Subject: Six-legged walking robot, one to order

Hello,

We are a small workshop that builds teaching models to order for single customers. One of them runs an evening robotics class and wants a hobby six-legged walking robot that walks among the students, scans the room and shows how its legs are driven. We need one this year, with no repeat promised.

It will live indoors, on hard floors and the building's 1:12 ramp. It should walk at 60 mm/s or more, lift each foot at least 12 mm in mid-step, and carry 0.2 kg on its top. It has to pass a gap 420 mm wide and 240 mm high, and sit on a shelf 380 mm deep. Ready to walk, it may weigh 2.4 kg at most.

The class has a charger for 6 V NiMH packs. We want 0.8 hours of walking from a charge, at an average of 18 W or less, and charging without opening anything.

The customer supplies the type of range sensor: a 5 V infrared unit, 44.5 mm across its ears, with 3.2 mm holes 37 mm apart. The robot must aim it at least 60 degrees to each side, and 25 degrees up and down.

Two things went wrong with walkers the class had before. The leads to the legs broke from flexing, and legs were bent when a student's program drove them past their travel. Please design against both. One switch must stop every motor at once.

The students should be able to see the electronics at work. Any motor must be replaceable with hand tools.

Regards

# The design

**What one leg has to bear**

With six legs the steadiest quick gait is two tripods, three feet down while three swing. In each tripod one foot stands alone on its side and carries half the weight. My mass budget is 1.85 kg, but a count piece by piece comes nearer 2.08 kg, so I size on the heavier figure: (2.08 + 0.2) x 9.81 / 2 = 11 N on the lone foot.

The gap sets the leg's reach. Hips 160 mm apart and thighs 94 mm long put the feet 348 mm apart, 356 mm over the shins. The moment at a hip is then 11 N x 94 mm = 1.03 N m.

**Where the motors go**

The obvious layout puts a servo on each joint. A strong standard hobby servo of 55 g stalls at 1 N m but lasts at only about 0.33 N m, a third of what the hip asks. It would also put the leads across the moving joints, which is the failure the customer describes. So all twelve leg servos stay in the body and work the legs through push rods, and no cable goes to a leg.

The rod also gives the gearing. The lift servo's horn is 12 mm long and pushes on a mast standing 42 mm over the hip. The rod force is 1.03 N m / 42 mm = 25 N, and the servo sees 25 N x 12 mm = 0.30 N m. I estimate 0.323 N m at the end of a stride. That is only 2% under 0.33, too little to rely on from an estimate, and the two middle legs' servos bear it for about half the time.

Swinging needs less. On the ramp the lone leg pushes 11 N / 12 = 0.9 N at 94 mm, or 0.09 N m. A plain servo lasting at 0.13 N m gives 0.13 x 20 / 12 = 0.22 N m through a 20 mm lever. The front legs have 15 mm levers, set ahead of the hip, and still get 0.16 N m.

**A knee without a motor**

A rigid leg would scrub: swung 27 degrees, its foot comes in by 94 x (1 - cos 27) = 10 mm. A third servo per leg cures that, but even six plain ones of 40 g add 240 g, and each needs either a lead to the leg or another driven rod from the body. Instead, a guide rod runs from a fixed ball under the plate, 41 mm from the centre line, to the shin 26 mm below the knee. As the leg swings, the rod leans the shin outward, and the foot keeps to a straight line within about a millimetre.

**Legs from rod and tube**

The thigh is a small frame: a 5 mm square stainless tube, a 4 mm brass mast, a 2.5 mm sloping brace between them, and two more braces reaching back along the hip's 20 mm root bar against fore-and-aft loads. Without the sloping brace the mast's foot would see 25 N x 39 mm over 10.7 mm³, 91 MPa, too much for brass that a torch has softened. With the brace 7 mm below the ball, the mast's worst is 17 MPa, at the brace. The pieces are silver-soldered in a jig. The tube is stainless because the torch does not soften it.

Each shin is 8 mm aluminium tube with a milled fork, and a rubber foot is glued into its end. The knee and lift pivots turn on steel sleeves clamped by their screws, so tightening a screw does not bind the joint.

At the hip, a steel pin pressed into an aluminium yoke turns in a brass bush nutted through the plate. A washer under the bush carries the body. The press fit is one of my concerns: I estimate up to 1.45 N m of rocking in walking against 1.6 N m at its loosest, and a jammed leg would ask more.

**When a program drives a leg too far**

A lift horn leans in 45 degrees during a step and 54 at the end of its range. At 70 degrees its flank lands on an aluminium block between the two servos. The 16 degrees between are more than one spline tooth, 14.4, so a horn fitted one tooth out still clears. A stop on the thigh would be worse: with the horn leaning that far, its lever across the rod is short and the same torque pushes much harder. Here the stall stays between horn and block, at 95 N.

**The body, stacked**

A 3 mm aluminium plate, 277 mm long, carries everything. The front bulkhead holds two lying swing servos and two upright lift servos, with the head's pan servo between them. For the middle and rear legs, swing servos sit low on lengths of angle and lift servos lie higher up in 5 mm frames, which also carry the electronics box. The packs go at the tail, because servos fill the middle. That puts the centre of gravity an estimated 27 mm behind the middle hips, so the gait swings from 1 degree ahead to 27 back to keep it within the tripod.

For one robot I want no moulds or dies. Flat pieces are laser-cut, the battery shelf and head brackets also bent; stops and yokes are milled; pins, bushes and posts turned; angles and rods sawn. The box and lid are 1.5 mm clear PET, cut flat and folded hot, since a mould makes no sense for one. Liquid thread lock would craze PET, so the box screws have a nylon patch.

**Power and leads**

Two 6 V, 1.6 Ah packs hold 19.2 Wh; 0.8 hours at 18 W takes 14.4. Each pack feeds the servos of its own side. Its plug enters through the box's rear wall and is pulled there to charge. Three lift servos at 2 A, three swing servos at 1 A and a head servo at up to 1 A stall at 10 A, exactly the side's fuse, so there is no margin there, and the logic can draw 0.25 A more. Before release the fuse's time curve must be checked against that, or a larger fuse chosen within the XT30's 15 A. The stop switch drops the enable line of both sides' MOSFETs. Servo leads run along the middle and rise through grommets. Only the tilt servo's and the sensor's leads cross a moving joint, in a loop over the pan axis; the sensor's also bends across the tilt axis.

Servos, horns, ball links, packs, sensor, switches and connectors are bought.

**Putting it together**

Bushes and posts go on the plate first, then the legs from the rear forward, so that a driver reaches each hip screw. Each servo unit is built on the bench, lowered onto the plate, screwed from below and tied to its legs by one ball screw per rod. Servos come out in the reverse order, with hand tools. That is slow for the middle and rear swing servos: the box and the rear lift frame come off first, and for the rear pair the battery shelf too.

**Against the brief**

- Speed: met on paper. 49 mm of stride in 0.7 s is 70 mm/s, against 60.
- Foot lift of 12 mm: met, about 16 mm in mid-step.
- Gap of 420 x 240 mm: met. Width is 356 mm at rest and about 370 with the legs pressed down; height is 187 mm to the toggles, 211 with the body raised.
- Shelf of 380 mm: met, 336 mm from rear servos to sensor.
- Mass of 2.4 kg at most: met, even at 2.08 kg.
- Payload of 0.2 kg: not shown yet, even for a load centred on the lid, with the thin lift-servo margin above. Before release that torque must be worked out with the joints' friction, and the middle legs given stronger lift servos if it passes 0.33 N m.
- Ramp: to be tested. I estimate 22 mm to the tripod's edge on the level, of which the ramp uses 10.
- Running time and 18 W: to be tested.
- Charging from outside: met, at the box's rear wall. 6 V charger: open until the class names its connector. The packs are 6 V NiMH, but need an adapter lead that I supply with the robot and that is not in the model yet. One end has an XT30 connector that mates with the packs' plugs, the other fits the charger's own connector, whose type I ask of the class before I make the lead.
- Sensor: met. The bracket has its holes 37 mm apart, and the head aims it 70 degrees each side and 30 up and down, against 60 and 25.
- Leads: met at the legs; the head's loop and the sensor lead's bend at the tilt axis are to be tested.
- Overdriven legs: missed. Only upward lift has a hard stop; downward lift and swing rely on the controller's limits, and a leg that jams while pressing down at the end of its travel can still be bent. The limits do keep neighbouring feet apart. The feet run 94 mm out from the hips, so one leg 30 degrees back and the next 10 ahead leave 105 - 54 - 17 = 34 mm between the middles of their 8 mm shins; 25 ahead would leave 7 mm, and they would touch. Still to be worked out before release are hard stops for downward lift and swing, which must keep neighbouring feet apart even when a program gets past the limits, and a thigh and a hip pin fit that bear a lift servo stalled against a jammed leg. Stalled at the end of a stride, such a servo pushes 1 / 0.323 = 3.1 times as hard as in walking, so the rocking at the hip pin grows from 1.45 to about 4.5 N m, nearly three times what the press fit holds at its loosest. The model has neither those stops nor that strength.
- One stop switch: met, as all 14 motors are fed through the two MOSFETs it turns off. The servos have no brakes, so the body then sinks an estimated 25 to 30 mm until the lift horns lie on their stops.
- Visible electronics: met, through the clear box and lid. Showing how the legs are driven: met, as the rods and horns lie open. Motor replacement with hand tools: met, but slow for the four low swing servos.

Two smaller limits remain. The ball links use 25 of their 27 degrees of tilt, and the servos are unsealed, so the robot stays indoors.

design.py (build123d, millimetres) builds the pieces and their assembly, and ends with product, the parts list, where each made piece names the folder of its shop programs. Its other words: bodies: what moves as one, the first standing still; joins: how the copies of a body hold; joints: a tree, each at 0 in the pose drawn; loops: pins that close a linkage; cables: drawn only; order: each copy with the way it comes from, and how far; show: about six seconds of the product at work; yearly: how many are made in a year; spec: the ratings, loads, sizes and flows of such a product; drives: what moves each axis; tools: tool points with their payload; balances: it walks, flies, swims or balances. Part 1 of 3:

FILE: design.py
"""Six-legged walker. Twelve servos lie in the body and work six rod-built legs through push rods; two more aim a range sensor."""
import math
from collections import defaultdict, namedtuple

from build123d import *


BELOW = (Align.CENTER, Align.CENTER, Align.MAX)
ABOVE = (Align.CENTER, Align.CENTER, Align.MIN)
SIDES = (1, -1)  # the robot's left is +x, its head is toward -y
M2, M3 = 2, 3
M2_CLEAR, M3_CLEAR, M3_CLOSE = 2.2, 3.4, 3.2
TAP_DRILL, PITCH = {M2: 1.6, M3: 2.5}, {M2: 0.4, M3: 0.5}
LEAD_IN = 0.3

# Legs
HIP_X, HIP_PITCH, HIP_Z = 80, 105, 96
THIGH, SHIN = 94, 99  # hip to knee, knee to floor
MAST = 42  # hip to the lift ball
SWING_LEVER, FRONT_LEVER = 20, -15  # the swing ball lies behind the hip, on the front legs ahead of it
GUIDE_DROP, GUIDE_INSET = 26, 0.6  # the guide ball in the shin: under the knee, toward the body
ANCHOR_X = 41  # the guide rod's inner ball
SWING_RANGE, LIFT_RANGE, PAN_RANGE, TILT_RANGE = (-10, 30), (-13, 14), 70, 30  # degrees ahead and back, down and up, and each way
KNEE_RANGE = (-20, 30)  # the shin in and out from square to the thigh
# A lift horn leans in by 45 degrees in a step and by 54 at the range's end. Its stop lies more than a spline tooth (14.4) further on,
# and takes the servo's stall before rod, thigh or hip feel it. Without power the body sinks 25 to 30 mm, until the horns lie there
HORN_STOP = 70
# Stance: each leg's side, its station from the front, and its swing (back) and lift (up) in degrees. None sets the foot on the floor.
STANCE = {"left front": (1, -1, 5, None), "left middle": (1, 0, 21, None), "left rear": (1, 1, 18, None),
          "right front": (-1, -1, 14, 11), "right middle": (-1, 0, 8, None), "right rear": (-1, 1, 21, None)}
HEAD_PAN = 60

# Thigh frame
ROOT_BAR, ROOT_LENGTH = 6, 20
TUBE, TUBE_WALL = 5, 0.5
MAST_BAR, BRACE_D = 4, 2.5
BRACE_MEET, BRACE_TOP, BRACE_BACK = 55, 35, 14.5  # where the braces meet the thigh, the mast and the root bar
BRACE_BEND, BRACE_STUB, BRACE_LAP = 5, 6, 7  # bend radius, square start on the root bar, soldered lap
BRACE_SCREW, BRACE_FLAT = 59, 6  # an M2 screw through the thigh and the side brace's flattened end
FLAT_T, FLAT_W, FLAT_RUN = 0.4 * BRACE_D, 1.96 * BRACE_D, 1.2 * BRACE_D
EYE_D, EYE_LENGTH = 7, 5.8
PIVOT_BORE, SLEEVE_PLAY, SLEEVE_BORE, SLEEVE_EDGE = 4, 0.05, 3.1, 0.15
SLEEVE_D = PIVOT_BORE - SLEEVE_PLAY
KNEE_BORE, KNEE_PLAY = 4.5, 0.03  # reamed in the eye and in both cheeks of the shin
FORK_PLAY = 0.1  # a fork over its sleeve or ball, which its screw closes: hip and guide ball at 0.15 N m, knee at 0.6
# Shin and foot
SHIN_TUBE, SHIN_WALL, FORK_DEPTH, WINDOW_HEIGHT, SLOT_CORNER = 8, 1, 8, 12, 1.6
SHIN_INSIDE = SHIN_TUBE - 2 * SHIN_WALL
FORK_WIDTH, WINDOW_DEPTH = SHIN_INSIDE + FORK_PLAY, 6.5  # the cutter skims the tube's raw bore
KNEE_SLEEVE = SHIN_TUBE - FORK_PLAY  # through both cheeks: head and nut nip them, then seat on the steel
FOOT_HEIGHT, FOOT_ROUND, FOOT_TENON, FOOT_PLAY = 3, 2.5, 8, 0.1
# Hip yoke, about the hip's centre
YOKE_WIDTH, END_PLAY, FRONT_CHEEK, REAR_CHEEK = 8, 0.2, 4, 5.6
YOKE_BOTTOM, YOKE_FLOOR, CHEEK_TOP, BALL_SEAT, ARM_UNDER, ARM_TIP, YOKE_CORNER = -10, -5, 4, 8, 4.5, 3, 1.6
BALL_THREAD, BALL_DRILL = 4.6, 5.3
ARM_FALL = 2  # a front yoke's arm slopes away behind its ball, under the swing link
GAP_FRONT, GAP_REAR = -ROOT_BAR / 2 - END_PLAY, ROOT_LENGTH - ROOT_BAR / 2 + END_PLAY
HIP_SLEEVE = GAP_REAR - GAP_FRONT - FORK_PLAY / 2
# Hip pin, of bar bought quenched and tempered, and bush; the pin's waist holds their grease
PIN_HOLE, PIN_PRESS, PIN_STUB, PIN_D, PIN_WAIST, PIN_LAND = 4, 0.04, 4.8, 4.95, 4.7, 3  # the body hangs on the stub's press fit, which is oiled to go in
PIN_COLLAR, PIN_COLLAR_T = 8, 1  # the press stops on it: 33 mm2 of the yoke, good for 9 kN where the fit asks 3 at most
PIN_PLAY, PIN_THREAD, PIN_DRILL = 0.3, 6, 7.5  # the journal is so much longer than its bush, and tapped M3 from below
WASHER_D, WASHER_T = 9, 0.8  # ISO 7093 M3, screwed to the pin's end; the bush's flange lays the body's weight on it
BUSH_BORE, BUSH_THREAD, BUSH_PITCH, BUSH_FLANGE, BUSH_FLANGE_T, BUSH_RELIEF, BUSH_HOLE = 5, 8, 0.75, 11, 1.5, 7, 8.2
BUSH_NUT_AF, BUSH_NUT_T = 13, 4  # ISO 4035
POST_D, POST_LENGTH, POST_TIP, POST_TIP_LENGTH, POST_THREAD, POST_DRILL = 7, 15, 4.5, 3, 6, 9.5  # anchor post

# Ball link, M2, for models, and the rods
BALL_D, BALL_HALF, BALL_NECK, BALL_END = 4.8, 3, 2.8, 3.6
LINK_EYE, LINK_EYE_T, LINK_SHANK, LINK_LENGTH, LINK_THREAD, LINK_TILT = 6.6, 2.2, 4.2, 19, 12, 25
PUSH_ROD, SHORT_ROD, GUIDE_ROD, ROD_THREAD = 39, 21, 112, 12

# Hobby servos: the ears' underside is z = 0, the output's axis is z, the case's long end is at -x
Servo = namedtuple("Servo", "length width ears ear_t pitch rows hole up down axis boss boss_h cover spline teeth spline_h screw wire horn_top")
STANDARD = Servo(40.4, 20, 54.5, 2.5, 49.5, (-5, 5), 4.4, 10, 26.7, 10.1, 13, 1.6, 10, 5.9, 25, 3.8, 3, 1.3, 16.6)  # mounted hard, without grommets: flange screws clamp the bare ears
MICRO = Servo(22.8, 12.2, 32.3, 2.5, 27.8, (0,), 2.2, 6.8, 15.9, 6.1, 11.6, 4, 5.6, 4.8, 21, 3, 2, 1.1, 14.8)
SCREW_FLANGE, SCREW_FLANGE_T, SCREW_DOME, SCREW_HEIGHT = 6.9, 0.7, 5.2, 1.65  # ISO 7380-2 M3
SERVO_PLAY, LEAD_HEIGHT = 0.5, 4  # window over the case; the lead leaves this far over the case's floor
WINDOW_L, WINDOW_W = STANDARD.length + SERVO_PLAY, STANDARD.width + SERVO_PLAY
LEAD_NOTCH = (2, 5)  # at a window's output end, lets the lead through with the case
CASE_OFFSET = STANDARD.length / 2 - STANDARD.axis  # output to the case's middle
HORN_T, HORN_TIP, HORN_RIM, SWING_HORN, LIFT_HORN, HEAD_HORN = 3, 3, 1.8, 12, 12, 7
BALL_OUT = STANDARD.horn_top + BALL_HALF  # mounting face to the ball on the horn
BALL_SPACER, BALL_SPACER_D = 2, 4  # under a lift horn's ball, so that the link passes over the arm
LIFT_BALL_OUT = BALL_OUT + BALL_SPACER

# Chassis
PLATE_T, PLATE_TOP, PLATE_WIDTH, PLATE_REAR, PLATE_CORNER, EAR_R = 3, 80, 130, 165, 4, 7
PLATE_UNDER, PLATE_FRONT = PLATE_TOP - PLATE_T, -HIP_PITCH - EAR_R
NOSE_HALF, NOSE_DEPTH = ANCHOR_X - EAR_R, 18  # the plate is cut back between the front legs
ANCHOR_Z = PLATE_UNDER - POST_LENGTH - BALL_HALF
SERVO_X = 29.2  # middle of a lying servo
SWING_Z, LIFT_Z = 90.5, 120  # axes of the lying servos
FRONT_LIFT_X, FRONT_LIFT_Z = 26, 119  # axes of the two upright servos
LIFT_AHEAD = 2  # the lying lift servos' balls lie ahead of their hips, clear of the packs' strap
FRAME_T, FRAME_HALF, FRAME_RAIL, FRAME_SCREW_X, FRAME_CORNER = 5, 57.5, 5, 53.5, 1
EDGE_THREAD, EDGE_DRILL = 7.5, 9.5  # depths of the holes in the frames' edges
FRONT_FACE = -HIP_PITCH - 5 + BALL_OUT  # the bulkhead's front; its balls lie 5 ahead of the hips
BULKHEAD_HALF, BULKHEAD_FOOT, BULKHEAD_SCREW_X, BULKHEAD_TOP, BULKHEAD_NOTCH, LEAD_HOLE = 64, 12, 60.5, 157, 138.5, 14
BULKHEAD_SLOPE = 13  # its top corners slope over this height, and the head passes them
STATIONS = (0, HIP_PITCH)  # middle and rear legs
ANGLE_LEG, ANGLE_T, ANGLE_WIDTH, ANGLE_SCREW, CENTRE_SCREW_X = 20, 3, 8, 13, 4.5  # the swing servos' angles
ANGLE_INNER, ANGLE_OUTER = SERVO_X - WINDOW_L / 2, SERVO_X + WINDOW_L / 2
EAR_X = (SERVO_X - STANDARD.pitch / 2, SERVO_X + STANDARD.pitch / 2)
# Horn stops: one block between each pair of lift servos
STOP_LAND, STOP_OUT, STOP_EDGE = (10.6, 12.2), 16.5, 0.5  # a land's ends, inward from the servo's axis; the block's end, from the mounting face
STOP_SCREW_Z, STOP_FOOT = LIFT_Z + STANDARD.rows[0], 4  # the lying servos' lower inner ear screws pass through theirs; the metal under the screws
FRONT_STOP_SCREW, FRONT_STOP_Z, FRONT_STOP_GAP, FRONT_STOP_CORNER = 7, 105.5, 21, 5  # the front one is a fork round the pan servo
# Battery shelf and packs of five 2/3 A cells
SHELF_T, SHELF_TOP, SHELF_FOOT, SHELF_WALL, SHELF_END = 2, 109.5, 91, 111.5, 144
SHELF_LIP, LIP_SLOPE = 6.5, 45  # the wings turn up behind the packs; with the strap open, a pack is tilted out over them, from under the box
SHELF_NECK, SHELF_WING, SHELF_SCREW = 12, (15, 46), (7, 98)  # the neck's half width; a wing's inner and outer edge
GUARD, CHEEK_END, STRAP_SLOT = (112.5, 128.5), 128, (122, 2.5, 11)  # the wall's lower and upper edge; the slot's middle, width and height
CELL_D, PACK_SLEEVE, PACK_LENGTH, STRAP_W, STRAP_T, STRAP_LAP = 17, 0.3, 31, 10, 1.5, 80  # the length takes in tabs and insulators
STRAP_RAMP, STRAP_PILE = 7, 0.2  # the outer end climbs onto the inner one; their hooks and loops mesh between them
PACK_WIDTH, PACK_HEIGHT = 3 * CELL_D + 2 * PACK_SLEEVE, CELL_D * (1 + math.sin(math.radians(60))) + 2 * PACK_SLEEVE
PACK_FRONT, CHEEK_X, STRAP_Z = SHELF_WALL + SHELF_T, PACK_WIDTH + STRAP_T, sum(GUARD) / 2

# Head: the pan axis is z
HEAD_SHELF_T, HEAD_SHELF_HALF, HEAD_SHELF_END = 3, 14, 4.7
PAN_Y = FRONT_FACE + FRAME_T / 2 - (STANDARD.pitch / 2 - CASE_OFFSET)
PAN_Z = BULKHEAD_NOTCH + HEAD_SHELF_T
PAN_LEAD_Z = PAN_Z - STANDARD.down + LEAD_HEIGHT
BRACKET_T, BRACKET_HALF, BRACKET_TAIL, TAB_W, TAB_TOP, HORN_HOLE = 1.5, 9, 12, 5.5, 15.5, 6
TILT_REACH, TILT_Z = 28, 10  # the tilt axis: ahead of the pan axis, over the pan horn
SENSOR_REACH, SENSOR_DROP, SENSOR_PLATE, ARM_R = 18, 4, (23, 16), 6  # from the tilt axis; the plate's half width and height
SENSOR_BODY, SENSOR_EARS, SENSOR_HOLES, SENSOR_EAR_T, SENSOR_PLUG = (29.5, 13, 13.5), 44.5, 37, 1.5, 6  # Sharp GP2D12

# Box, lid and boards
BOX_Y, BOX_Z, BOX_SIZE, BOX_HEIGHT, BOX_WALL = 35, 143, (125, 185), 26.5, 1.5
BOX_BEND, BOX_RELIEF, BOX_SEAM = 2 * BOX_WALL, 0.5, 0.2
LID_PLAY, LID_HEIGHT = BOX_WALL, 13.5  # the box's rim carries the lid inside its bends
LID_SIZE = tuple(v + 2 * (LID_PLAY + BOX_WALL) for v in BOX_SIZE)
BARB, BARB_DROP, BARB_LAND, BARB_WINDOW = 0.5, 9, 0.8, (2.1, 4)  # the lid snaps over four barbs
BOX_FLOOR, LID_UNDER = BOX_Z + BOX_WALL, BOX_Z + BOX_HEIGHT
LID_TOP = LID_UNDER + BOX_WALL
GROMMET_HOLE, GROMMET_LIP = 16, 2
GROMMET_X, GROMMET_Y, REAR_GROMMET_Y = 20, 31, 111
GROMMETS = ((GROMMET_X, GROMMET_Y), (-GROMMET_X, GROMMET_Y), (0, REAR_GROMMET_Y))
BOARD_T, BOARD_CORNER, BOARD_INSET = 1.6, 2, 4
SPACER_D, SPACER_BORE, SPACER_L, SPACER_EDGE, NUT_T = 6, 3.2, 3, 0.2, 2.4  # a spacer under the switch board, a nut under the others
Board = namedtuple("Board", "x y z width length tail")  # x and y lie amid its screws, z is the underside; the tail runs on behind the length
CONTROLLER, SERVO_BOARD = Board(-9, -15, BOX_FLOOR + NUT_T, 80, 66, 0), Board(0, 73.5, BOX_FLOOR + NUT_T, 96, 62, 21)
SWITCH_BOARD = Board(46, 76, LID_TOP + SPACER_L, 30, 64, 18)

# Sockets: JST XH, and XT30 for the packs. One lead alone has 8 poles and one alone 4, each alike at both ends, so they cannot be crossed
XH_PITCH, XH_END, XH_FRONT, XH_BACK, XH_WALL, XH_FLOOR, XH_HEIGHT, XH_MATED, XH_PIN, XH_TAIL, XH_DRILL = 2.5, 2.45, 3.4, 2.35, 0.8, 2.3, 7, 9.8, 0.64, 3.4, 0.95
XT_WIDTH, XT_HEIGHT, XT_PITCH, XT_BACK, XT_MOUTH, XT_NOSE, XT_GRIP, XT_DRILL = 10.2, 5.2, 5, 3, 13, 5, 12, 1.9
XT_PEG, XT_PEG_DRILL, PLUG_GRIP = (5.5, 10), 1, 0.04
XT_X, XT_WINDOW = 22, (12, 7)  # the packs plug in from outside, through the box's rear wall
XT_Y, XT_Z = SERVO_BOARD.y + SERVO_BOARD.length / 2 + SERVO_BOARD.tail - XT_MOUTH, SERVO_BOARD.z + BOARD_T + XT_HEIGHT / 2
SOCKET_PITCH, SOCKET_ROW, REAR_SOCKET_ROW = 7, 56, 92
Port = namedtuple("Port", "board x y turn poles")  # poles: 0 is an XT30, whose mouth looks along +y
FRONT_ROW = ("head", "middle swing", "rear lift", "middle lift", "front lift", "front swing")  # on each side, from the middle outward
PORTS = {**{f"{side} {job}": Port(SERVO_BOARD, s * (k + 0.5) * SOCKET_PITCH, SOCKET_ROW, -90, 3) for side, s in (("left", 1), ("right", -1)) for k, job in enumerate(FRONT_ROW)},
         "left rear swing": Port(SERVO_BOARD, SOCKET_PITCH / 2, REAR_SOCKET_ROW, 90, 3), "right rear swing": Port(SERVO_BOARD, -SOCKET_PITCH / 2, REAR_SOCKET_ROW, 90, 3),
         "left pack": Port(SERVO_BOARD, XT_X, XT_Y, 0, 0), "right pack": Port(SERVO_BOARD, -XT_X, XT_Y, 0, 0),
         "stop switch": Port(SERVO_BOARD, 42, 84, 90, 2), "servo link": Port(SERVO_BOARD, 18, 70, 0, 8),
         "controller link": Port(CONTROLLER, 7.5, 10, 0, 8), "sensor": Port(CONTROLLER, -28, 11, 0, 3),
         "power switch": Port(CONTROLLER, 25, 0, 0, 2), "controller keys": Port(CONTROLLER, 25, -16, 90, 4),
         "keys": Port(SWITCH_BOARD, SWITCH_BOARD.x, 70, 0, 4)}  # under its board, through the lid
LID_HOLE = 16
# Miniature toggle switches in the lid, and the start key on the switch board
TOGGLES, TOGGLE_CASE, TOGGLE_BUSH, TOGGLE_HEIGHT, TOGGLE_HOLE = {"Power switch": (39, 116), "Stop switch": (53, 116)}, (7.9, 13.2, 9.7), 6, 9, 6.2
TOGGLE_PIVOT, TOGGLE_LEVER, TOGGLE_THROW, TOGGLE_TAGS, TOGGLE_TAG, TOGGLE_NUT_T = 7, 11, 12.5, 4.7, 4.2, 2
TOGGLE_Z = LID_UNDER - TOGGLE_NUT_T  # a nut on each side of the lid
BOARD_HOLES = {CONTROLLER: [], SERVO_BOARD: [(*GROMMETS[2], 13)], SWITCH_BOARD: [(x, y, 8.5) for x, y in TOGGLES.values()]}  # x, y and diameter: for leads, and for the toggles
START_Y, KEY_BODY, KEY_BASE, KEY_D, KEY_HEIGHT, KEY_PINS, KEY_DRILL, KEY_TRAVEL = 56, 12, 3.5, 7, 8.5, (5, 12.5), 1.3, 0.3
# Leads: flat servo and signal leads by their thickness, single cores for the packs and the toggles
FLAT_LEAD, PACK_CORE, SWITCH_CORE, LANE, LEAD_BEND = 1.3, 2, 1, 1.6, 3.6  # the bend's radius is in diameters
# Cable ties keep the leads off the horns, and take the pull of the head's loop
TIE_W, TIE_T, TIE_HEAD, TIE_PITCH, TIE_ROOM = 2.5, 1, (5, 4.7, 3.6), 8, 5.8
PLATE_TIES, BOX_TIE = [(s * (GROMMET_X + 1.5 * LANE), -4) for s in SIDES], (0, -42)


def corners(board):
    """The four screw holes, about the board's middle."""
    return [(a * (board.width / 2 - BOARD_INSET), b * (board.length / 2 - BOARD_INSET)) for a in SIDES for b in SIDES]


def tie_holes(ties):
    return [(x + s * TIE_PITCH / 2, y) for x, y in ties for s in SIDES]


def frame_y(station):
    """Middle of a lift frame; its servos look backward."""
    return station - LIFT_AHEAD - LIFT_BALL_OUT - FRAME_T / 2


def angle_y(station):
    """Face of a row of angles; its servos look forward."""
    return station + SWING_LEVER + BALL_OUT


def facing(point, way, across=None):
    """A place at point, with its z along way."""
    return Plane(Vector(point), x_dir=across, z_dir=way).location


def bores(spots, d, depth):
    """Holes of diameter d, each from a point along a way."""
    for point, way in spots:
        with Locations(facing(point, way)):
            Cylinder(d / 2, depth, align=ABOVE, mode=Mode.SUBTRACT)


def lead_ins(spots, d):
    """Chamfers at the mouths of holes of diameter d."""
    for point, way in spots:
        with Locations(facing(point, way)):
            Cone(d / 2 + LEAD_IN, d / 2, LEAD_IN, align=ABOVE, mode=Mode.SUBTRACT)


def tapped(spots, d, thread, drill):
    """Blind tapped holes: the thread at its major diameter, then the tap drill with its point."""
    core = TAP_DRILL[d]
    bores(spots, d, thread)
    bores(spots, core, drill)
    for point, way in spots:
        with Locations(facing(Vector(point) + Vector(way) * drill, way)):
            Cone(core / 2, 0, 0.3 * core, align=ABOVE, mode=Mode.SUBTRACT)


def servo_window(middle, turn):
    """Cuts a standard servo's window; its output lies turn degrees from +x."""
    with Locations(Pos(*middle) * Rot(Z=turn)):
        Rectangle(WINDOW_L, WINDOW_W, mode=Mode.SUBTRACT)
        with Locations((WINDOW_L / 2, 0)):
            RectangleRounded(2 * LEAD_NOTCH[0], LEAD_NOTCH[1], 1, mode=Mode.SUBTRACT)


def turned(outline):
    """A solid of revolution about z, from (radius, z) corners."""
    with BuildPart() as part:
        with BuildSketch(Plane.XZ):
            Polygon(*outline, align=None)
        revolve(axis=Axis.Z)
    return part.part


# ---------------------------------------------------------------- chassis

HIPS = [(s * HIP_X, k * HIP_PITCH) for s in SIDES for k in (-1, 0, 1)]
ANCHORS = [(s * ANCHOR_X, k * HIP_PITCH) for s in SIDES for k in (-1, 0, 1)]
BULKHEAD_SCREWS = [(x, FRONT_FACE + FRAME_T / 2) for x in (-BULKHEAD_SCREW_X, 0, BULKHEAD_SCREW_X)]
FRAME_SCREWS = [(s * FRAME_SCREW_X, frame_y(y)) for y in STATIONS for s in SIDES]
ANGLE_SCREWS = [(s * x, angle_y(y) + ANGLE_SCREW) for y in STATIONS for s in SIDES for x in (CENTRE_SCREW_X, EAR_X[1])]
SHELF_SCREWS = [(s * SHELF_SCREW[0], SHELF_SCREW[1]) for s in SIDES]


def plate_outline():
    with BuildSketch() as flat:
        with Locations((0, (PLATE_FRONT + PLATE_REAR) / 2)):
            Rectangle(PLATE_WIDTH, PLATE_REAR - PLATE_FRONT)
        with Locations(*[(0, k * HIP_PITCH) for k in (-1, 0, 1)]):
            SlotCenterToCenter(2 * HIP_X, 2 * EAR_R)  # the hips' ears
        fillet([v for v in flat.vertices() if abs(abs(v.X) - PLATE_WIDTH / 2) < 0.01 and v.Y > PLATE_FRONT + 1], PLATE_CORNER)
        with Locations((0, PLATE_FRONT)):
            RectangleRounded(2 * NOSE_HALF, 2 * NOSE_DEPTH, PLATE_CORNER, mode=Mode.SUBTRACT)
        fillet([v for v in flat.vertices().group_by(Axis.Y)[0] if abs(v.X) < ANCHOR_X], PLATE_CORNER)
        with Locations(*HIPS):
            Circle(BUSH_HOLE / 2, mode=Mode.SUBTRACT)
        with Locations(*ANCHORS, *BULKHEAD_SCREWS, *FRAME_SCREWS, *ANGLE_SCREWS, *SHELF_SCREWS, *tie_holes(PLATE_TIES)):
            Circle(M3_CLEAR / 2, mode=Mode.SUBTRACT)
    return flat.sketch


def make_chassis_plate():
    outline = plate_outline()
    with BuildPart() as plate:
        extrude(outline, amount=PLATE_T)
    return plate.part


def lying_ears(z):
    return [(s * x, z + row) for s in SIDES for x in EAR_X for row in STANDARD.rows]


UPRIGHT_EARS = [(s * FRONT_LIFT_X + row, FRONT_LIFT_Z + CASE_OFFSET + end * STANDARD.pitch / 2) for s in SIDES for row in STANDARD.rows for end in SIDES]
BULKHEAD_EARS = lying_ears(SWING_Z) + UPRIGHT_EARS + [(s * FRONT_STOP_SCREW, FRONT_STOP_Z) for s in SIDES]
BULKHEAD_EDGE = [((x, PLATE_TOP, FRAME_T / 2), (0, 1, 0)) for x, _ in BULKHEAD_SCREWS] + [((x, BULKHEAD_NOTCH, FRAME_T / 2), (0, -1, 0)) for x in STANDARD.rows]
FRAME_EDGE = [((s * FRAME_SCREW_X, z, FRAME_T / 2), (0, way, 0)) for s in SIDES for z, way in ((PLATE_TOP, 1), (BOX_Z, -1))]


def bulkhead_outline():
    """Lying flat; y is the height over the floor."""
    foot, shoulder, outer = PLATE_TOP + BULKHEAD_FOOT, SWING_Z + WINDOW_W / 2 + FRAME_RAIL, FRONT_LIFT_X + WINDOW_W / 2 + FRAME_RAIL
    left = [(BULKHEAD_HALF, PLATE_TOP), (BULKHEAD_HALF, foot), (FRAME_HALF, foot), (FRAME_HALF, shoulder), (outer, shoulder),
            (outer, BULKHEAD_TOP - BULKHEAD_SLOPE), (outer - FRAME_RAIL, BULKHEAD_TOP)]
    with BuildSketch() as flat:
        Polygon(*left, *[(-x, y) for x, y in reversed(left)], align=None)
        fillet([v for v in flat.vertices() if v.Y > PLATE_TOP + 1], 2 * FRAME_CORNER)
        with Locations(*[(s * SERVO_X, SWING_Z + WINDOW_W / 2) for s in SIDES]):
            Rectangle(WINDOW_L, 2 * WINDOW_W, align=(Align.CENTER, Align.MAX), mode=Mode.SUBTRACT)  # swing servos
        for s in SIDES:
            servo_window((s * FRONT_LIFT_X, FRONT_LIFT_Z + CASE_OFFSET), -90)  # lift servos
        with Locations((0, BULKHEAD_NOTCH)):
            Rectangle(2 * FRONT_LIFT_X - STANDARD.width + 1, BULKHEAD_TOP, align=(Align.CENTER, Align.MIN), mode=Mode.SUBTRACT)  # pan servo
        with Locations((0, PAN_LEAD_Z)):
            Circle(LEAD_HOLE / 2, mode=Mode.SUBTRACT)  # the pan servo's lead
    return flat.sketch


def make_front_bulkhead():
    outline = bulkhead_outline()
    with BuildPart() as bulkhead:
        extrude(outline, amount=FRAME_T)
        bores([((x, y, 0), (0, 0, 1)) for x, y in BULKHEAD_EARS], M3, FRAME_T)
        tapped(BULKHEAD_EDGE, M3, EDGE_THREAD, EDGE_DRILL)
    return bulkhead.part


def frame_outline():
    """Two posts from the plate to the box, and two rails round the lift servos. Lying flat; y is the height over the floor."""
    with BuildSketch() as flat:
        with Locations(*[(s * (FRAME_HALF + ANGLE_OUTER) / 2, (PLATE_TOP + BOX_Z) / 2) for s in SIDES]):
            Rectangle(FRAME_HALF - ANGLE_OUTER, BOX_Z - PLATE_TOP)
        with Locations((0, LIFT_Z)):
            Rectangle(2 * FRAME_HALF, WINDOW_W + 2 * FRAME_RAIL)
        fillet([v for v in flat.vertices() if PLATE_TOP + 1 < v.Y < BOX_Z - 1], 3 * FRAME_CORNER)
        for s in SIDES:
            servo_window((s * SERVO_X, LIFT_Z), 90 + 90 * s)
    return flat.sketch


def make_lift_frame():
    outline = frame_outline()
    with BuildPart() as frame:
        extrude(outline, amount=FRAME_T)
        bores([((x, y, 0), (0, 0, 1)) for x, y in lying_ears(LIFT_Z)], M3, FRAME_T)
        tapped(FRAME_EDGE, M3, EDGE_THREAD, EDGE_DRILL)
    return frame.part


def stop_land(axis_x, axis_z):
    """The outer and the inner end of the land on which the flank of a lift horn lies flat."""
    hub = STANDARD.spline / 2 + HORN_RIM
    flank = math.radians(HORN_STOP) - math.asin((hub - HORN_TIP) / LIFT_HORN)
    return [(axis_x - inward, axis_z + (inward * math.cos(flank) - hub) / math.sin(flank)) for inward in STOP_LAND]


def stop_profile(axis_x, axis_z):
    """About the middle of its two screws, with a land for each of two horns."""
    outer, inner = stop_land(axis_x, axis_z)
    left = [(outer[0], -STOP_FOOT), outer, inner]
    with BuildSketch() as profile:
        Polygon(*left, *[(-x, z) for x, z in reversed(left)], align=None)
        chamfer(profile.vertices().group_by(Axis.Y)[0], STOP_EDGE)
    return profile.sketch


def horn_stop_profile():
    return stop_profile(SERVO_X - CASE_OFFSET, LIFT_Z - STOP_SCREW_Z)


def front_stop_profile():
    block = stop_profile(FRONT_LIFT_X, FRONT_LIFT_Z - FRONT_STOP_Z)
    with BuildSketch() as profile:
        add(block)
        with Locations((0, STOP_FOOT)):
            RectangleRounded(FRONT_STOP_GAP, 2 * FRONT_STOP_GAP, FRONT_STOP_CORNER, align=(Align.CENTER, Align.MIN), mode=Mode.SUBTRACT)
    return profile.sketch


STOP_LENGTH = STOP_OUT - STANDARD.ear_t


def stop_holes(length, screw):
    return [((length / 2, s * screw, 0), (-1, 0, 0)) for s in SIDES]


def stop_block(profile, length, screw):
    """Along x. A stalled servo presses its horn on a land with 95 N, 18 MPa."""
    with BuildPart() as block:
        with BuildSketch(Plane.YZ):
            add(profile)
        extrude(amount=length / 2, both=True)
        bores(stop_holes(length, screw), M3_CLOSE, length)
    return block.part


def make_horn_stop():
    return stop_block(horn_stop_profile(), STOP_LENGTH, EAR_X[0])


def make_front_horn_stop():
    return stop_block(front_stop_profile(), STOP_OUT, FRONT_STOP_SCREW)


def angle_holes(ears, feet):
    return [((x, 0, SWING_Z - PLATE_TOP + row), (0, 1, 0)) for x in ears for row in STANDARD.rows] + [((x, ANGLE_SCREW, 0), (0, 0, 1)) for x in feet]


CENTRE_ANGLE_HOLES = angle_holes((-EAR_X[0], EAR_X[0]), (-CENTRE_SCREW_X, CENTRE_SCREW_X))
OUTER_ANGLE_HOLES = angle_holes((0,), (0,))
OUTER_ANGLE_X = EAR_X[1]


def servo_angle(width, holes):
    """A length of 20 x 20 x 3 angle: the servos' ears on its upright leg, its foot on the plate."""
    with BuildPart() as angle:
        with BuildSketch(Plane.YZ):
            Rectangle(ANGLE_LEG, ANGLE_T, align=Align.MIN)
            Rectangle(ANGLE_T, ANGLE_LEG, align=Align.MIN)
        extrude(amount=width / 2, both=True)
        bores(holes, M3, ANGLE_T)
    return angle.part


def make_centre_angle():
    return servo_angle(2 * ANGLE_INNER, CENTRE_ANGLE_HOLES)


def make_outer_angle():
    return servo_angle(ANGLE_WIDTH, OUTER_ANGLE_HOLES)


def sheet_bend(centre, t, quarter):
    """The section of a right-angle bend whose inner radius is one thickness, in the quarter that two signs name."""
    with Locations(centre):
        Circle(2 * t)
        Circle(t, mode=Mode.SUBTRACT)
        Rectangle(2 * t, 2 * t, align=[Align.MIN if s > 0 else Align.MAX for s in quarter], mode=Mode.INTERSECT)


def make_battery_shelf():
    """A wall on a neck guards the packs from the lift horns; two wings with lips carry them over the swing rods, and two cheeks guide their strap."""
    low, t, wall, back = PLATE_TOP, SHELF_T, SHELF_WALL, PACK_FRONT
    lip = Pos(SHELF_END, SHELF_TOP + t) * Rot(Z=LIP_SLOPE)  # about the centre of its bend
    with BuildPart() as shelf:
        with BuildSketch(Plane.YZ):  # foot and neck
            sheet_bend((wall - t, low + 2 * t), t, (1, -1))
            with Locations((SHELF_FOOT, low)):
                Rectangle(wall - t - SHELF_FOOT, t, align=Align.MIN)
            with Locations((wall, low + 2 * t)):
                Rectangle(t, GUARD[0] - low - 2 * t, align=Align.MIN)
        extrude(amount=SHELF_NECK, both=True)
        for s in SIDES:
            with BuildSketch(Plane.YZ.offset(s * SHELF_WING[0])):  # wing
                sheet_bend((back + t, SHELF_TOP + t), t, (-1, -1))
                with Locations((back + t, SHELF_TOP - t)):
                    Rectangle(SHELF_END - back - t, t, align=Align.MIN)
                with Locations((wall, SHELF_TOP + t)):
                    Rectangle(t, GUARD[0] - SHELF_TOP - t, align=Align.MIN)
                with BuildLine():
                    CenterArc((SHELF_END, SHELF_TOP + t), 1.5 * t, -90, LIP_SLOPE)
                trace(line_width=t)
                with Locations(lip * Pos(0, -2 * t)):
                    Rectangle(SHELF_LIP, t, align=Align.MIN)
            extrude(amount=s * (SHELF_WING[1] - SHELF_WING[0]))
            with BuildSketch(Plane.XY.offset(GUARD[0])):  # half of the wall, and its cheek
                sheet_bend((s * (CHEEK_X - t), back + t), t, (s, -1))
                with Locations((s * (CHEEK_X - t) / 2, wall)):
                    Rectangle(CHEEK_X - t, t, align=(Align.CENTER, Align.MIN))
                with Locations((s * (CHEEK_X + t / 2), back + t)):
                    Rectangle(t, CHEEK_END - back - t, align=(Align.CENTER, Align.MIN))
            extrude(amount=GUARD[1] - GUARD[0])
        fillet(shelf.edges().filter_by(Axis.Z.located(Rot(X=LIP_SLOPE))).group_by(Axis.Y)[-1], t)
        with BuildSketch(Plane.YZ):
            with Locations((STRAP_SLOT[0], STRAP_Z)):
                RectangleRounded(*STRAP_SLOT[1:], t / 4)
        extrude(amount=CHEEK_X + t, both=True, mode=Mode.SUBTRACT)
        bores([((x, y, low), (0, 0, 1)) for x, y in SHELF_SCREWS], M3_CLEAR, t)
    return shelf.part


def make_anchor_post():
    """Hangs under the plate and carries the guide rod's inner ball."""
    length, r = POST_LENGTH, POST_D / 2
    blank = turned([(0, 0), (POST_TIP / 2, 0), (r, POST_TIP_LENGTH), (r, length - LEAD_IN), (r - LEAD_IN, length), (0, length)])
    with BuildPart() as post:
        add(blank)
        bores([((0, 0, 0), (0, 0, 1))], M2, length)
        tapped([((0, 0, length), (0, 0, -1))], M3, POST_THREAD, POST_DRILL)
    return post.part


BUSH_TOP = HIP_Z + YOKE_BOTTOM - PIN_COLLAR_T - PIN_PLAY - PLATE_UNDER  # over the flange
BUSH_LENGTH = BUSH_TOP + BUSH_FLANGE_T


def make_hip_bush():
    """z = 0 is the flange's face under the plate; M8 x 0.75 above it."""
    r, c = BUSH_BORE / 2, LEAD_IN
    return turned([(r + c, -BUSH_FLANGE_T), (BUSH_FLANGE / 2 - c, -BUSH_FLANGE_T), (BUSH_FLANGE / 2, c - BUSH_FLANGE_T), (BUSH_FLANGE / 2, 0),
                   (BUSH_RELIEF / 2, 0), (BUSH_RELIEF / 2, BUSH_FLANGE_T), (BUSH_THREAD / 2, BUSH_FLANGE_T), (BUSH_THREAD / 2, BUSH_TOP - 0.5),
                   (BUSH_THREAD / 2 - 0.5, BUSH_TOP), (r + c, BUSH_TOP), (r, BUSH_TOP - c), (r, c - BUSH_FLANGE_T)])


# ---------------------------------------------------------------- leg; the hip's centre is the origin, x points outward

PIN_JOURNAL = BUSH_LENGTH + PIN_PLAY
PIN_END = -PIN_COLLAR_T - PIN_JOURNAL


def make_hip_pin():
    """z = 0 is the collar's face under the yoke. Pressed into the yoke on the bench, it goes down through the bush. The waist leaves two bearing lands."""
    r, stub, waist, collar, under, c = PIN_D / 2, (PIN_HOLE + PIN_PRESS) / 2, PIN_WAIST / 2, PIN_COLLAR / 2, -PIN_COLLAR_T, LEAD_IN
    blank = turned([(0, PIN_END), (r - c, PIN_END), (r, PIN_END + c), (r, PIN_END + PIN_LAND), (waist, PIN_END + PIN_LAND), (waist, under - PIN_LAND), (r, under - PIN_LAND),
                    (r, under), (collar, under), (collar, 0), (stub, 0), (stub, PIN_STUB - c), (stub - c, PIN_STUB), (0, PIN_STUB)])
    with BuildPart() as pin:
        add(blank)
        tapped([((0, 0, PIN_END), (0, 0, 1))], M3, PIN_THREAD, PIN_DRILL)
    return pin.part


def yoke_outline(lever):
    """Corners (y, z) of a yoke whose swing ball lies at y = lever."""
    front, rear = GAP_FRONT - FRONT_CHEEK, GAP_REAR + REAR_CHEEK
    rear_top = BALL_SEAT if lever > 0 else CHEEK_TOP
    arm = [(GAP_FRONT, CHEEK_TOP), (front, CHEEK_TOP)] if lever > 0 else [
        (GAP_FRONT, BALL_SEAT - ARM_FALL), (lever + ARM_FALL, BALL_SEAT), (lever - ARM_TIP, BALL_SEAT), (lever - ARM_TIP, ARM_UNDER), (front, ARM_UNDER)]
    return [(front, YOKE_BOTTOM), (rear, YOKE_BOTTOM), (rear, rear_top), (GAP_REAR, rear_top), (GAP_REAR, YOKE_FLOOR), (GAP_FRONT, YOKE_FLOOR), *arm]


def yoke_profile(lever):
    with BuildSketch() as profile:
        Polygon(*yoke_outline(lever), align=None)
        fillet([v for v in profile.vertices() if abs(v.Y - YOKE_FLOOR) < 0.01 or abs(v.Y - ARM_UNDER) < 0.01 and v.X > lever], YOKE_CORNER)
        fillet([v for v in profile.vertices() if abs(v.Y - YOKE_BOTTOM) < 0.01], 2 * YOKE_CORNER)
        chamfer([v for v in profile.vertices() if v.Y > CHEEK_TOP - 0.01 and not lever < v.X < GAP_FRONT - FRONT_CHEEK], 0.5)
    return profile.sketch


def yoke(lever):
    profile = yoke_profile(lever)
    with BuildPart() as part:
        with BuildSketch(Plane.YZ):
            add(profile)
        extrude(amount=YOKE_WIDTH / 2, both=True)
        bores([((0, 0, YOKE_BOTTOM), (0, 0, 1))], PIN_HOLE, YOKE_FLOOR - YOKE_BOTTOM + 1)
        lead_ins([((0, 0, YOKE_BOTTOM), (0, 0, 1))], PIN_HOLE)
        bores([((0, GAP_FRONT, 0), (0, -1, 0))], M3_CLOSE, FRONT_CHEEK)
        bores([((0, GAP_REAR, 0), (0, 1, 0))], M3, REAR_CHEEK)
        tapped([((0, lever, BALL_SEAT), (0, 0, -1))], M2, *((BALL_THREAD, BALL_DRILL) if lever > 0 else (BALL_SEAT, BALL_SEAT)))
    return part.part


def make_hip_yoke():
    return yoke(SWING_LEVER)


def make_front_yoke():
    return yoke(FRONT_LEVER)


def sleeve(d, length):
    """Clamped end to end by its screw; the thigh turns on it."""
    with BuildPart() as part:
        Cylinder(d / 2, length)
        chamfer(part.edges().filter_by(GeomType.CIRCLE), SLEEVE_EDGE)
        Hole(SLEEVE_BORE / 2)
    return part.part


def make_hip_sleeve():
    return sleeve(SLEEVE_D, HIP_SLEEVE)


def make_knee_sleeve():
    return sleeve(KNEE_BORE - KNEE_PLAY, KNEE_SLEEVE)


EYE_MOUTHS = [((0, 0, s * EYE_LENGTH / 2), (0, 0, -s)) for s in SIDES]
ROOT_MOUTHS = [((0, -ROOT_BAR / 2, 0), (0, 1, 0)), ((0, ROOT_LENGTH - ROOT_BAR / 2, 0), (0, -1, 0))]


def make_knee_eye():
    with BuildPart() as eye:
        Cylinder(EYE_D / 2, EYE_LENGTH)
        Hole(KNEE_BORE / 2)
        lead_ins(EYE_MOUTHS, KNEE_BORE)
    return eye.part


def make_thigh_root():
    with BuildPart() as root:
        with Locations((0, (ROOT_LENGTH - ROOT_BAR) / 2, 0)):
            Box(ROOT_BAR, ROOT_LENGTH, ROOT_BAR)
        bores(ROOT_MOUTHS[:1], PIVOT_BORE, ROOT_LENGTH)
        lead_ins(ROOT_MOUTHS, PIVOT_BORE)
    return root.part


THIGH_END = THIGH - 2


def make_thigh():
    with BuildPart() as thigh:
        with BuildSketch(Plane.YZ.offset(ROOT_BAR / 2)):
            Rectangle(TUBE, TUBE)
            Rectangle(TUBE - 2 * TUBE_WALL, TUBE - 2 * TUBE_WALL, mode=Mode.SUBTRACT)
        extrude(amount=THIGH_END - ROOT_BAR / 2)
        bores([((THIGH, -TUBE, 0), (0, 1, 0))], EYE_D, 2 * TUBE)  # coped to the knee eye
        bores([((BRACE_SCREW, -TUBE, 0), (0, 1, 0))], M2_CLEAR, 2 * TUBE)
    return thigh.part


MAST_TOP, MAST_THREAD, MAST_DRILL = MAST - BALL_HALF, 5, 6.5


def make_mast():
    with BuildPart() as mast:
        with BuildSketch(Plane.XY.offset(ROOT_BAR / 2)):
            Rectangle(MAST_BAR, MAST_BAR)
        extrude(amount=MAST_TOP - ROOT_BAR / 2)
        tapped([((0, 0, MAST_TOP), (0, 0, -1))], M2, MAST_THREAD, MAST_DRILL)
    return mast.part


BRACE_RUN, BRACE_FALL = BRACE_MEET - MAST_BAR / 2, BRACE_TOP - TUBE / 2
BRACE_SLOPE, BRACE_LENGTH = math.degrees(math.atan2(BRACE_FALL, BRACE_RUN)), math.hypot(BRACE_RUN, BRACE_FALL)


def make_mast_brace():
    """Along x from the mast to the thigh, mitred to both."""
    with BuildPart() as brace:
        with BuildSketch(Plane.YZ.offset(-BRACE_D)):
            Circle(BRACE_D / 2)
        extrude(amount=BRACE_LENGTH + 3 * BRACE_D)
        split(bisect_by=Plane.YZ.rotated((0, -BRACE_SLOPE, 0)), keep=Keep.TOP)
        split(bisect_by=Plane((BRACE_LENGTH, 0, 0), z_dir=Plane.XY.rotated((0, -BRACE_SLOPE, 0)).z_dir), keep=Keep.TOP)
    return brace.part


def cranked_rod(run, offset, lap):
    """Starts square on the root bar along x, crosses over by offset toward -y, and laps its far end on the thigh or the mast."""
    with BuildPart() as rod:
        with BuildLine():
            FilletPolyline((0, 0), (BRACE_STUB, 0), (run - lap, -offset), (run, -offset), radius=BRACE_BEND)
        with BuildSketch(Plane.YZ):
            Circle(BRACE_D / 2)
        sweep()
    return rod.part


SIDE_RUN = BRACE_SCREW + BRACE_FLAT / 2 - ROOT_BAR / 2
SIDE_BRACE = (SIDE_RUN, BRACE_BACK - TUBE / 2 - BRACE_D / 2, BRACE_SCREW - BRACE_MEET + (BRACE_FLAT + BRACE_LAP) / 2)
MAST_STAY = (BRACE_TOP + 1 - ROOT_BAR / 2, BRACE_BACK - MAST_BAR / 2 - BRACE_D / 2, BRACE_LAP)


def make_side_brace():
    """Its far end is hammered flat against the thigh."""
    run, offset, lap = SIDE_BRACE
    flat, flat_y = run - BRACE_FLAT, (FLAT_T - BRACE_D) / 2 - offset
    round_part = cranked_rod(flat - FLAT_RUN, offset, lap - BRACE_FLAT - FLAT_RUN)
    with BuildPart() as brace:
        add(round_part)
        with BuildSketch(Plane((flat - FLAT_RUN, -offset, 0), x_dir=(0, 1, 0), z_dir=(1, 0, 0))):
            Circle(BRACE_D / 2)
        with BuildSketch(Plane((flat, flat_y, 0), x_dir=(0, 1, 0), z_dir=(1, 0, 0))) as end:
            SlotOverall(FLAT_W, FLAT_T, rotation=90)
        loft(ruled=True)
        extrude(end.sketch, amount=BRACE_FLAT)
        bores([((run - BRACE_FLAT / 2, flat_y - FLAT_T, 0), (0, 1, 0))], M2_CLEAR, 2 * FLAT_T)
    return brace.part


def make_mast_stay():
    return cranked_rod(*MAST_STAY)


def make_shin():
    """The knee is the origin. A fork takes the knee eye, a window in the inner wall the guide link."""
    with BuildPart() as shin:
        with BuildSketch(Plane.XZ):
            Rectangle(SHIN_TUBE, SHIN - FOOT_HEIGHT, align=(Align.CENTER, Align.MAX))
            Circle(SHIN_TUBE / 2)
        extrude(amount=SHIN_TUBE / 2, both=True)
        Box(SHIN_INSIDE, SHIN_INSIDE, 2 * SHIN, mode=Mode.SUBTRACT)
        with BuildSketch(Plane.YZ):
            RectangleRounded(FORK_WIDTH, 2 * FORK_DEPTH, SLOT_CORNER)
        extrude(amount=SHIN_TUBE, both=True, mode=Mode.SUBTRACT)
        with BuildSketch(Plane.YZ.offset(-SHIN_TUBE / 2)):
            with Locations((0, -GUIDE_DROP)):
                RectangleRounded(FORK_WIDTH, WINDOW_HEIGHT, SLOT_CORNER)
        extrude(amount=WINDOW_DEPTH, mode=Mode.SUBTRACT)
        bores([((0, -SHIN_TUBE, 0), (0, 1, 0))], KNEE_BORE, 2 * SHIN_TUBE)
        bores([((-GUIDE_INSET, -SHIN_TUBE, -GUIDE_DROP), (0, 1, 0))], M2_CLEAR, 2 * SHIN_TUBE)
    return shin.part


def foot_outline():
    """y = 0 is the sole; the tenon is glued into the shin."""
    with BuildSketch() as flat:
        Rectangle(SHIN_TUBE, FOOT_HEIGHT, align=(Align.CENTER, Align.MIN))
        fillet(flat.vertices().group_by(Axis.Y)[0], FOOT_ROUND)
        with Locations((0, FOOT_HEIGHT)):
            Rectangle(SHIN_INSIDE - FOOT_PLAY, FOOT_TENON, align=(Align.CENTER, Align.MIN))
        chamfer(flat.vertices().group_by(Axis.Y)[-1], 1)
    return flat.sketch


def make_foot():
    """Cut from 6 mm rubber sheet."""
    outline = foot_outline()
    with BuildPart() as foot:
        extrude(outline, amount=SHIN_INSIDE)
    return foot.part


def threaded(length):
    """The thread at each end of a rod."""
    return min(ROD_THREAD, length // 2)


def rod(length):
    """Along z, with M2 at both ends."""
    with BuildPart() as part:
        Cylinder(M2 / 2, length)
        chamfer(part.edges().filter_by(GeomType.CIRCLE), LEAD_IN)
    return part.part


def make_push_rod():
    return rod(PUSH_ROD)


def make_short_rod():
    return rod(SHORT_ROD)


def make_guide_rod():
    return rod(GUIDE_ROD)


# ---------------------------------------------------------------- head

PAN_EARS = [(x, -CASE_OFFSET + end * STANDARD.pitch / 2) for end in SIDES for x in STANDARD.rows]  # rear pair, front pair
TILT_MIDDLE = -TILT_REACH + MICRO.length / 2 - MICRO.axis
TILT_EARS = [TILT_MIDDLE + end * MICRO.pitch / 2 for end in SIDES]
TAB_INNER = (MICRO.length + SERVO_PLAY) / 2


def head_shelf_outline():
    rear, front = PAN_EARS[0][1] + HEAD_SHELF_END, PAN_EARS[2][1] - HEAD_SHELF_END
    with BuildSketch() as flat:
        with Locations((0, (rear + front) / 2)):
            RectangleRounded(2 * HEAD_SHELF_HALF, rear - front, 2)
        servo_window((0, -CASE_OFFSET), 90)
        with Locations(*PAN_EARS):
            Circle(M3_CLOSE / 2, mode=Mode.SUBTRACT)
    return flat.sketch


def make_head_shelf():
    """Lies in the bulkhead's notch and carries the pan servo."""
    outline = head_shelf_outline()
    with BuildPart() as shelf:
        extrude(outline, amount=HEAD_SHELF_T)
    return shelf.part


PAN_BEND = BRACKET_HALF - 2 * BRACKET_T  # where the tabs start to bend


def pan_base():
    nose = TILT_MIDDLE - TAB_INNER - TAB_W
    with BuildSketch() as base:
        Polygon((-BRACKET_HALF, nose), (PAN_BEND, nose), (PAN_BEND, BRACKET_TAIL), (-BRACKET_HALF, BRACKET_TAIL), align=None)
        fillet([v for v in base.vertices() if v.X < 0 or v.Y > 0], 2 * BRACKET_T)
        Circle(HORN_HOLE / 2, mode=Mode.SUBTRACT)
        with Locations((0, HEAD_HORN), (0, -HEAD_HORN)):
            Circle(M2_CLEAR / 2, mode=Mode.SUBTRACT)
    return base.sketch


def make_pan_bracket():
    """A base on the pan horn, with two tabs bent up for the tilt servo's ears."""
    t, edge, base = BRACKET_T, PAN_BEND, pan_base()
    with BuildPart() as bracket:
        extrude(base, amount=t)
        for end in SIDES:
            with BuildSketch(Plane.XZ.offset(-TILT_MIDDLE - end * (TAB_INNER + TAB_W / 2))):
                sheet_bend((edge, 2 * t), t, (1, -1))
                with Locations((BRACKET_HALF, 2 * t)):
                    Rectangle(t, TAB_TOP - 2 * t, align=(Align.MAX, Align.MIN))
            extrude(amount=TAB_W / 2, both=True)
        bores([((BRACKET_HALF, y, TILT_Z), (-1, 0, 0)) for y in TILT_EARS], M2_CLEAR, t)
    return bracket.part


TILT_FACE = BRACKET_HALF + MICRO.horn_top  # the tilt horn's face
SENSOR_FOOT = -SENSOR_DROP - SENSOR_PLATE[1] / 2
SENSOR_ARM = [(2 * BRACKET_T + 1 - SENSOR_REACH, SENSOR_FOOT), (-HEAD_HORN, -ARM_R), (HEAD_HORN, -ARM_R), (HEAD_HORN, ARM_R)]  # corners (y, z) behind the bend

def make_sensor_bracket():
    """The origin lies on the tilt axis, over the head's middle. An arm on the tilt horn, and a plate for the sensor."""
    t, half, top, bottom = BRACKET_T, SENSOR_PLATE[0], ARM_R, SENSOR_FOOT
    with BuildPart() as bracket:
        with BuildSketch(Plane.XY.offset(bottom)) as plan:
            Polygon((-half, -SENSOR_REACH), (TILT_FACE + t, -SENSOR_REACH), (TILT_FACE + t, HEAD_HORN + ARM_R), (TILT_FACE, HEAD_HORN + ARM_R),
                    (TILT_FACE, t - SENSOR_REACH), (-half, t - SENSOR_REACH), align=None)
            fillet(plan.vertices().sort_by_distance((TILT_FACE + t, -SENSOR_REACH))[0], 2 * t)
            fillet(plan.vertices().sort_by_distance((TILT_FACE, t - SENSOR_REACH))[0], t)
        extrude(amount=top - bottom)
        with BuildSketch(Plane.YZ):
            Polygon((-SENSOR_REACH, bottom), *SENSOR_ARM, (-SENSOR_REACH, top), align=None)
            with Locations((HEAD_HORN, 0)):
                Circle(ARM_R)
        extrude(amount=2 * TILT_FACE, both=True, mode=Mode.INTERSECT)
        fillet(bracket.edges().filter_by(Axis.Y).group_by(Axis.X)[0], 2 * t)
        bores([((TILT_FACE, 0, 0), (1, 0, 0))], HORN_HOLE, t)
        bores([((TILT_FACE, s * HEAD_HORN, 0), (1, 0, 0)) for s in SIDES], M2_CLEAR, t)
        bores([((s * SENSOR_HOLES / 2, -SENSOR_REACH, -SENSOR_DROP), (0, 1, 0)) for s in SIDES], M3_CLOSE, t)
    return bracket.part


# ---------------------------------------------------------------- box and boards

Tray = namedtuple("Tray", "size floor walls")  # walls: toward +y, -x, -y and +x, each seen from inside; their y is the height


def tray_floor(size, holes):
    with BuildSketch() as floor:
        Rectangle(size[0] - 2 * BOX_BEND, size[1] - 2 * BOX_BEND)
        for d, spots in holes.items():
            with Locations(*spots):
                Circle(d / 2, mode=Mode.SUBTRACT)
    return floor.sketch


def tray_wall(width, height, covers, barb=(), windows=(), window=None):
    """As wide as its bend at first, then out to the corner: over its neighbours' ends if it covers them, else up to their inner faces."""
    bend, low, end = width / 2 - BOX_BEND, BOX_BEND + BOX_RELIEF, width / 2 - (0 if covers else BOX_WALL + BOX_SEAM)
    half = [(bend, BOX_BEND), (bend, low), (end, low), *[(end + out, z) for out, z in barb], (end, height)]
    with BuildSketch() as wall:
        Polygon(*half, *[(-x, z) for x, z in reversed(half)], align=None)
        for at in windows:
            with Locations(at):
                RectangleRounded(*window, BOX_WALL / 3, mode=Mode.SUBTRACT)
    return wall.sketch


def box_tray():
    """A barb at each end of the long walls: a slope of 14 degrees lets the lid on, one of 45 lets a thumb lift it."""
    out, z = LID_PLAY + BARB, BOX_HEIGHT - BARB_DROP
    holes = {M3_CLEAR: [(x, y - BOX_Y) for x, y in FRAME_SCREWS + tie_holes([BOX_TIE])] + [(b.x + x, b.y + y - BOX_Y) for b in (CONTROLLER, SERVO_BOARD) for x, y in corners(b)],
             GROMMET_HOLE: [(x, y - BOX_Y) for x, y in GROMMETS]}
    side = tray_wall(BOX_SIZE[1], BOX_HEIGHT, True, [(0, z - out), (out, z), (out, z + BARB_LAND)])
    rear = tray_wall(BOX_SIZE[0], BOX_HEIGHT, False, windows=[(s * XT_X, XT_Z - BOX_Z) for s in SIDES], window=XT_WINDOW)
    return Tray(BOX_SIZE, tray_floor(BOX_SIZE, holes), [rear, side, tray_wall(BOX_SIZE[0], BOX_HEIGHT, False), side])


def lid_tray():
    """Lies on its back, so its holes are mirrored."""
    holes = {M3_CLEAR: [(SWITCH_BOARD.x + x, SWITCH_BOARD.y + y) for x, y in corners(SWITCH_BOARD)], TOGGLE_HOLE: TOGGLES.values(), LID_HOLE: [PORTS["keys"][1:3]]}
    catch = BOX_WALL + BARB_DROP + BARB - BARB_WINDOW[1] / 2
    end = tray_wall(LID_SIZE[0], LID_HEIGHT, True, windows=[(s * (BOX_SIZE[0] - BOX_WALL) / 2, catch) for s in SIDES], window=BARB_WINDOW)
    side = tray_wall(LID_SIZE[1], LID_HEIGHT, False)
    return Tray(LID_SIZE, tray_floor(LID_SIZE, {d: [(-x, y - BOX_Y) for x, y in spots] for d, spots in holes.items()}), [end, side, end, side])


def folded(tray):
    """Four walls are bent up from the floor, hot."""
    with BuildPart() as part:
        extrude(tray.floor, amount=BOX_WALL)
        for k, wall in enumerate(tray.walls):
            width, reach, turn = tray.size[k % 2], tray.size[1 - k % 2] / 2, (0, 0, 90 * k)
            with BuildSketch(Plane.YZ.rotated(turn)):
                sheet_bend((reach - BOX_BEND, BOX_BEND), BOX_WALL, (1, -1))
            extrude(amount=width / 2 - BOX_BEND, both=True)
            with BuildSketch(Plane.XZ.rotated(turn).offset(-reach)):
                add(wall)
            extrude(amount=BOX_WALL)
    return part.part


def make_box():
    return folded(box_tray())


def make_lid():
    return folded(lid_tray())


def pole_row(poles):
    return [((k - (poles - 1) / 2) * XH_PITCH, 0) for k in range(poles)]


XT_POLES, XT_PEGS = [(s * XT_PITCH / 2, 0) for s in SIDES], [(s * XT_PEG[0], XT_PEG[1]) for s in SIDES]
START_PINS = [(a * KEY_PINS[0] / 2, b * KEY_PINS[1] / 2) for a in SIDES for b in SIDES]


def bare_board(board):
    """With the holes of its screws, its sockets and the start key."""
    with BuildPart() as part:
        with BuildSketch():
            with Locations((0, board.tail / 2)):
                RectangleRounded(board.width, board.length + board.tail, BOARD_CORNER)
            for x, y, d in BOARD_HOLES[board]:
                with Locations((x - board.x, y - board.y)):
                    Circle(d / 2, mode=Mode.SUBTRACT)
            with Locations(*corners(board)):
                Circle(M3_CLOSE / 2, mode=Mode.SUBTRACT)
            for port in (p for p in PORTS.values() if p.board == board):
                for pins, d in [(pole_row(port.poles), XH_DRILL)] if port.poles else [(XT_POLES, XT_DRILL), (XT_PEGS, XT_PEG_DRILL)]:
                    with Locations(Pos(port.x - board.x, port.y - board.y) * Rot(Z=port.turn)), Locations(*pins):
                        Circle(d / 2, mode=Mode.SUBTRACT)
            if board == SWITCH_BOARD:
                with Locations((0, START_Y - board.y)), Locations(*START_PINS):
                    Circle(KEY_DRILL / 2, mode=Mode.SUBTRACT)
        extrude(amount=BOARD_T)
    return part.part


def make_controller_board():
    return bare_board(CONTROLLER)


def make_servo_board():
    return bare_board(SERVO_BOARD)


def make_switch_board():
    return bare_board(SWITCH_BOARD)


# ---------------------------------------------------------------- bought parts

def make_servo_case(s):
    middle, height = s.axis - s.length / 2, s.up + s.down
    with BuildPart() as case:
        with Locations((middle, 0, s.up)):
            Box(s.length, s.width, height, align=BELOW)
        fillet(case.edges().filter_by(Axis.Z), s.width * 0.05)
        for z in (s.up - 0.14 * height, 0.25 * s.up - 0.75 * s.down):  # seams between lid, middle and floor
            with BuildSketch(Plane.XY.offset(z)):
                with Locations((middle, 0)):
                    Rectangle(s.length + 1, s.width + 1)
                    Rectangle(s.length - 0.5, s.width - 0.5, mode=Mode.SUBTRACT)
            extrude(amount=0.25, mode=Mode.SUBTRACT)
        with BuildSketch():
            with Locations((middle, 0)):
                RectangleRounded(s.ears, s.width, s.width * 0.08)
                with Locations(*[(end * s.pitch / 2, y) for end in SIDES for y in s.rows]):
                    Circle(s.hole / 2, mode=Mode.SUBTRACT)
        extrude(amount=s.ear_t)
        with BuildSketch(Plane.XY.offset(s.up)):
            Circle(s.boss / 2)
            with Locations((-s.boss / 2 - s.cover * 0.15, 0)):
                Circle(s.cover / 2)
        extrude(amount=s.boss_h)
        with Locations((0, 0, s.up + s.boss_h)):
            Hole(s.spline / 2 + 0.05, 2)
        with Locations((s.axis, 0, LEAD_HEIGHT - s.down)):
            Box(3, 3 * s.wire + 0.6, s.wire + 0.6, mode=Mode.SUBTRACT)  # where the lead comes out
    return case.part


def spline_teeth(s, size, mode):
    """The output's grooves, or the horn's ribs that enter them."""
    with Locations((0, 0, s.up + s.boss_h + s.spline_h)), PolarLocations(s.spline / 2, s.teeth):
        Box(size * 0.1 * s.spline, size * 1.3 * s.spline / s.teeth, size * (s.spline_h - 0.4), align=BELOW, mode=mode)


def make_servo_output(s):
    top = s.up + s.boss_h + s.spline_h
    with BuildPart() as output:
        with Locations((0, 0, top)):
            Cylinder(s.spline / 2, s.spline_h + 2, align=BELOW)
            Hole(s.screw / 2)
        spline_teeth(s, 1, Mode.SUBTRACT)
    return output.part


def make_horn(s, holes):
    """A splined aluminium arm, tapped M2 at holes along x."""
    low, top = s.up + s.boss_h + 0.5, s.horn_top
    with BuildPart() as horn:
        with BuildSketch(Plane.XY.offset(top)) as arm:
            Circle(s.spline / 2 + HORN_RIM)
            with Locations(*[(x, 0) for x in holes]):
                Circle(HORN_TIP)
            make_hull(arm.edges())
            with Locations(*[(x, 0) for x in holes]):
                Circle(M2 / 2, mode=Mode.SUBTRACT)
        extrude(amount=-HORN_T)
        with Locations((0, 0, low)):
            Cylinder(s.spline / 2 + 1.5, top - low, align=ABOVE)
            Cylinder(s.spline / 2, s.spline_h - 0.5, align=ABOVE, mode=Mode.SUBTRACT)
            Hole(s.screw / 2 + 0.1)
        spline_teeth(s, 0.9, Mode.ADD)
    return horn.part
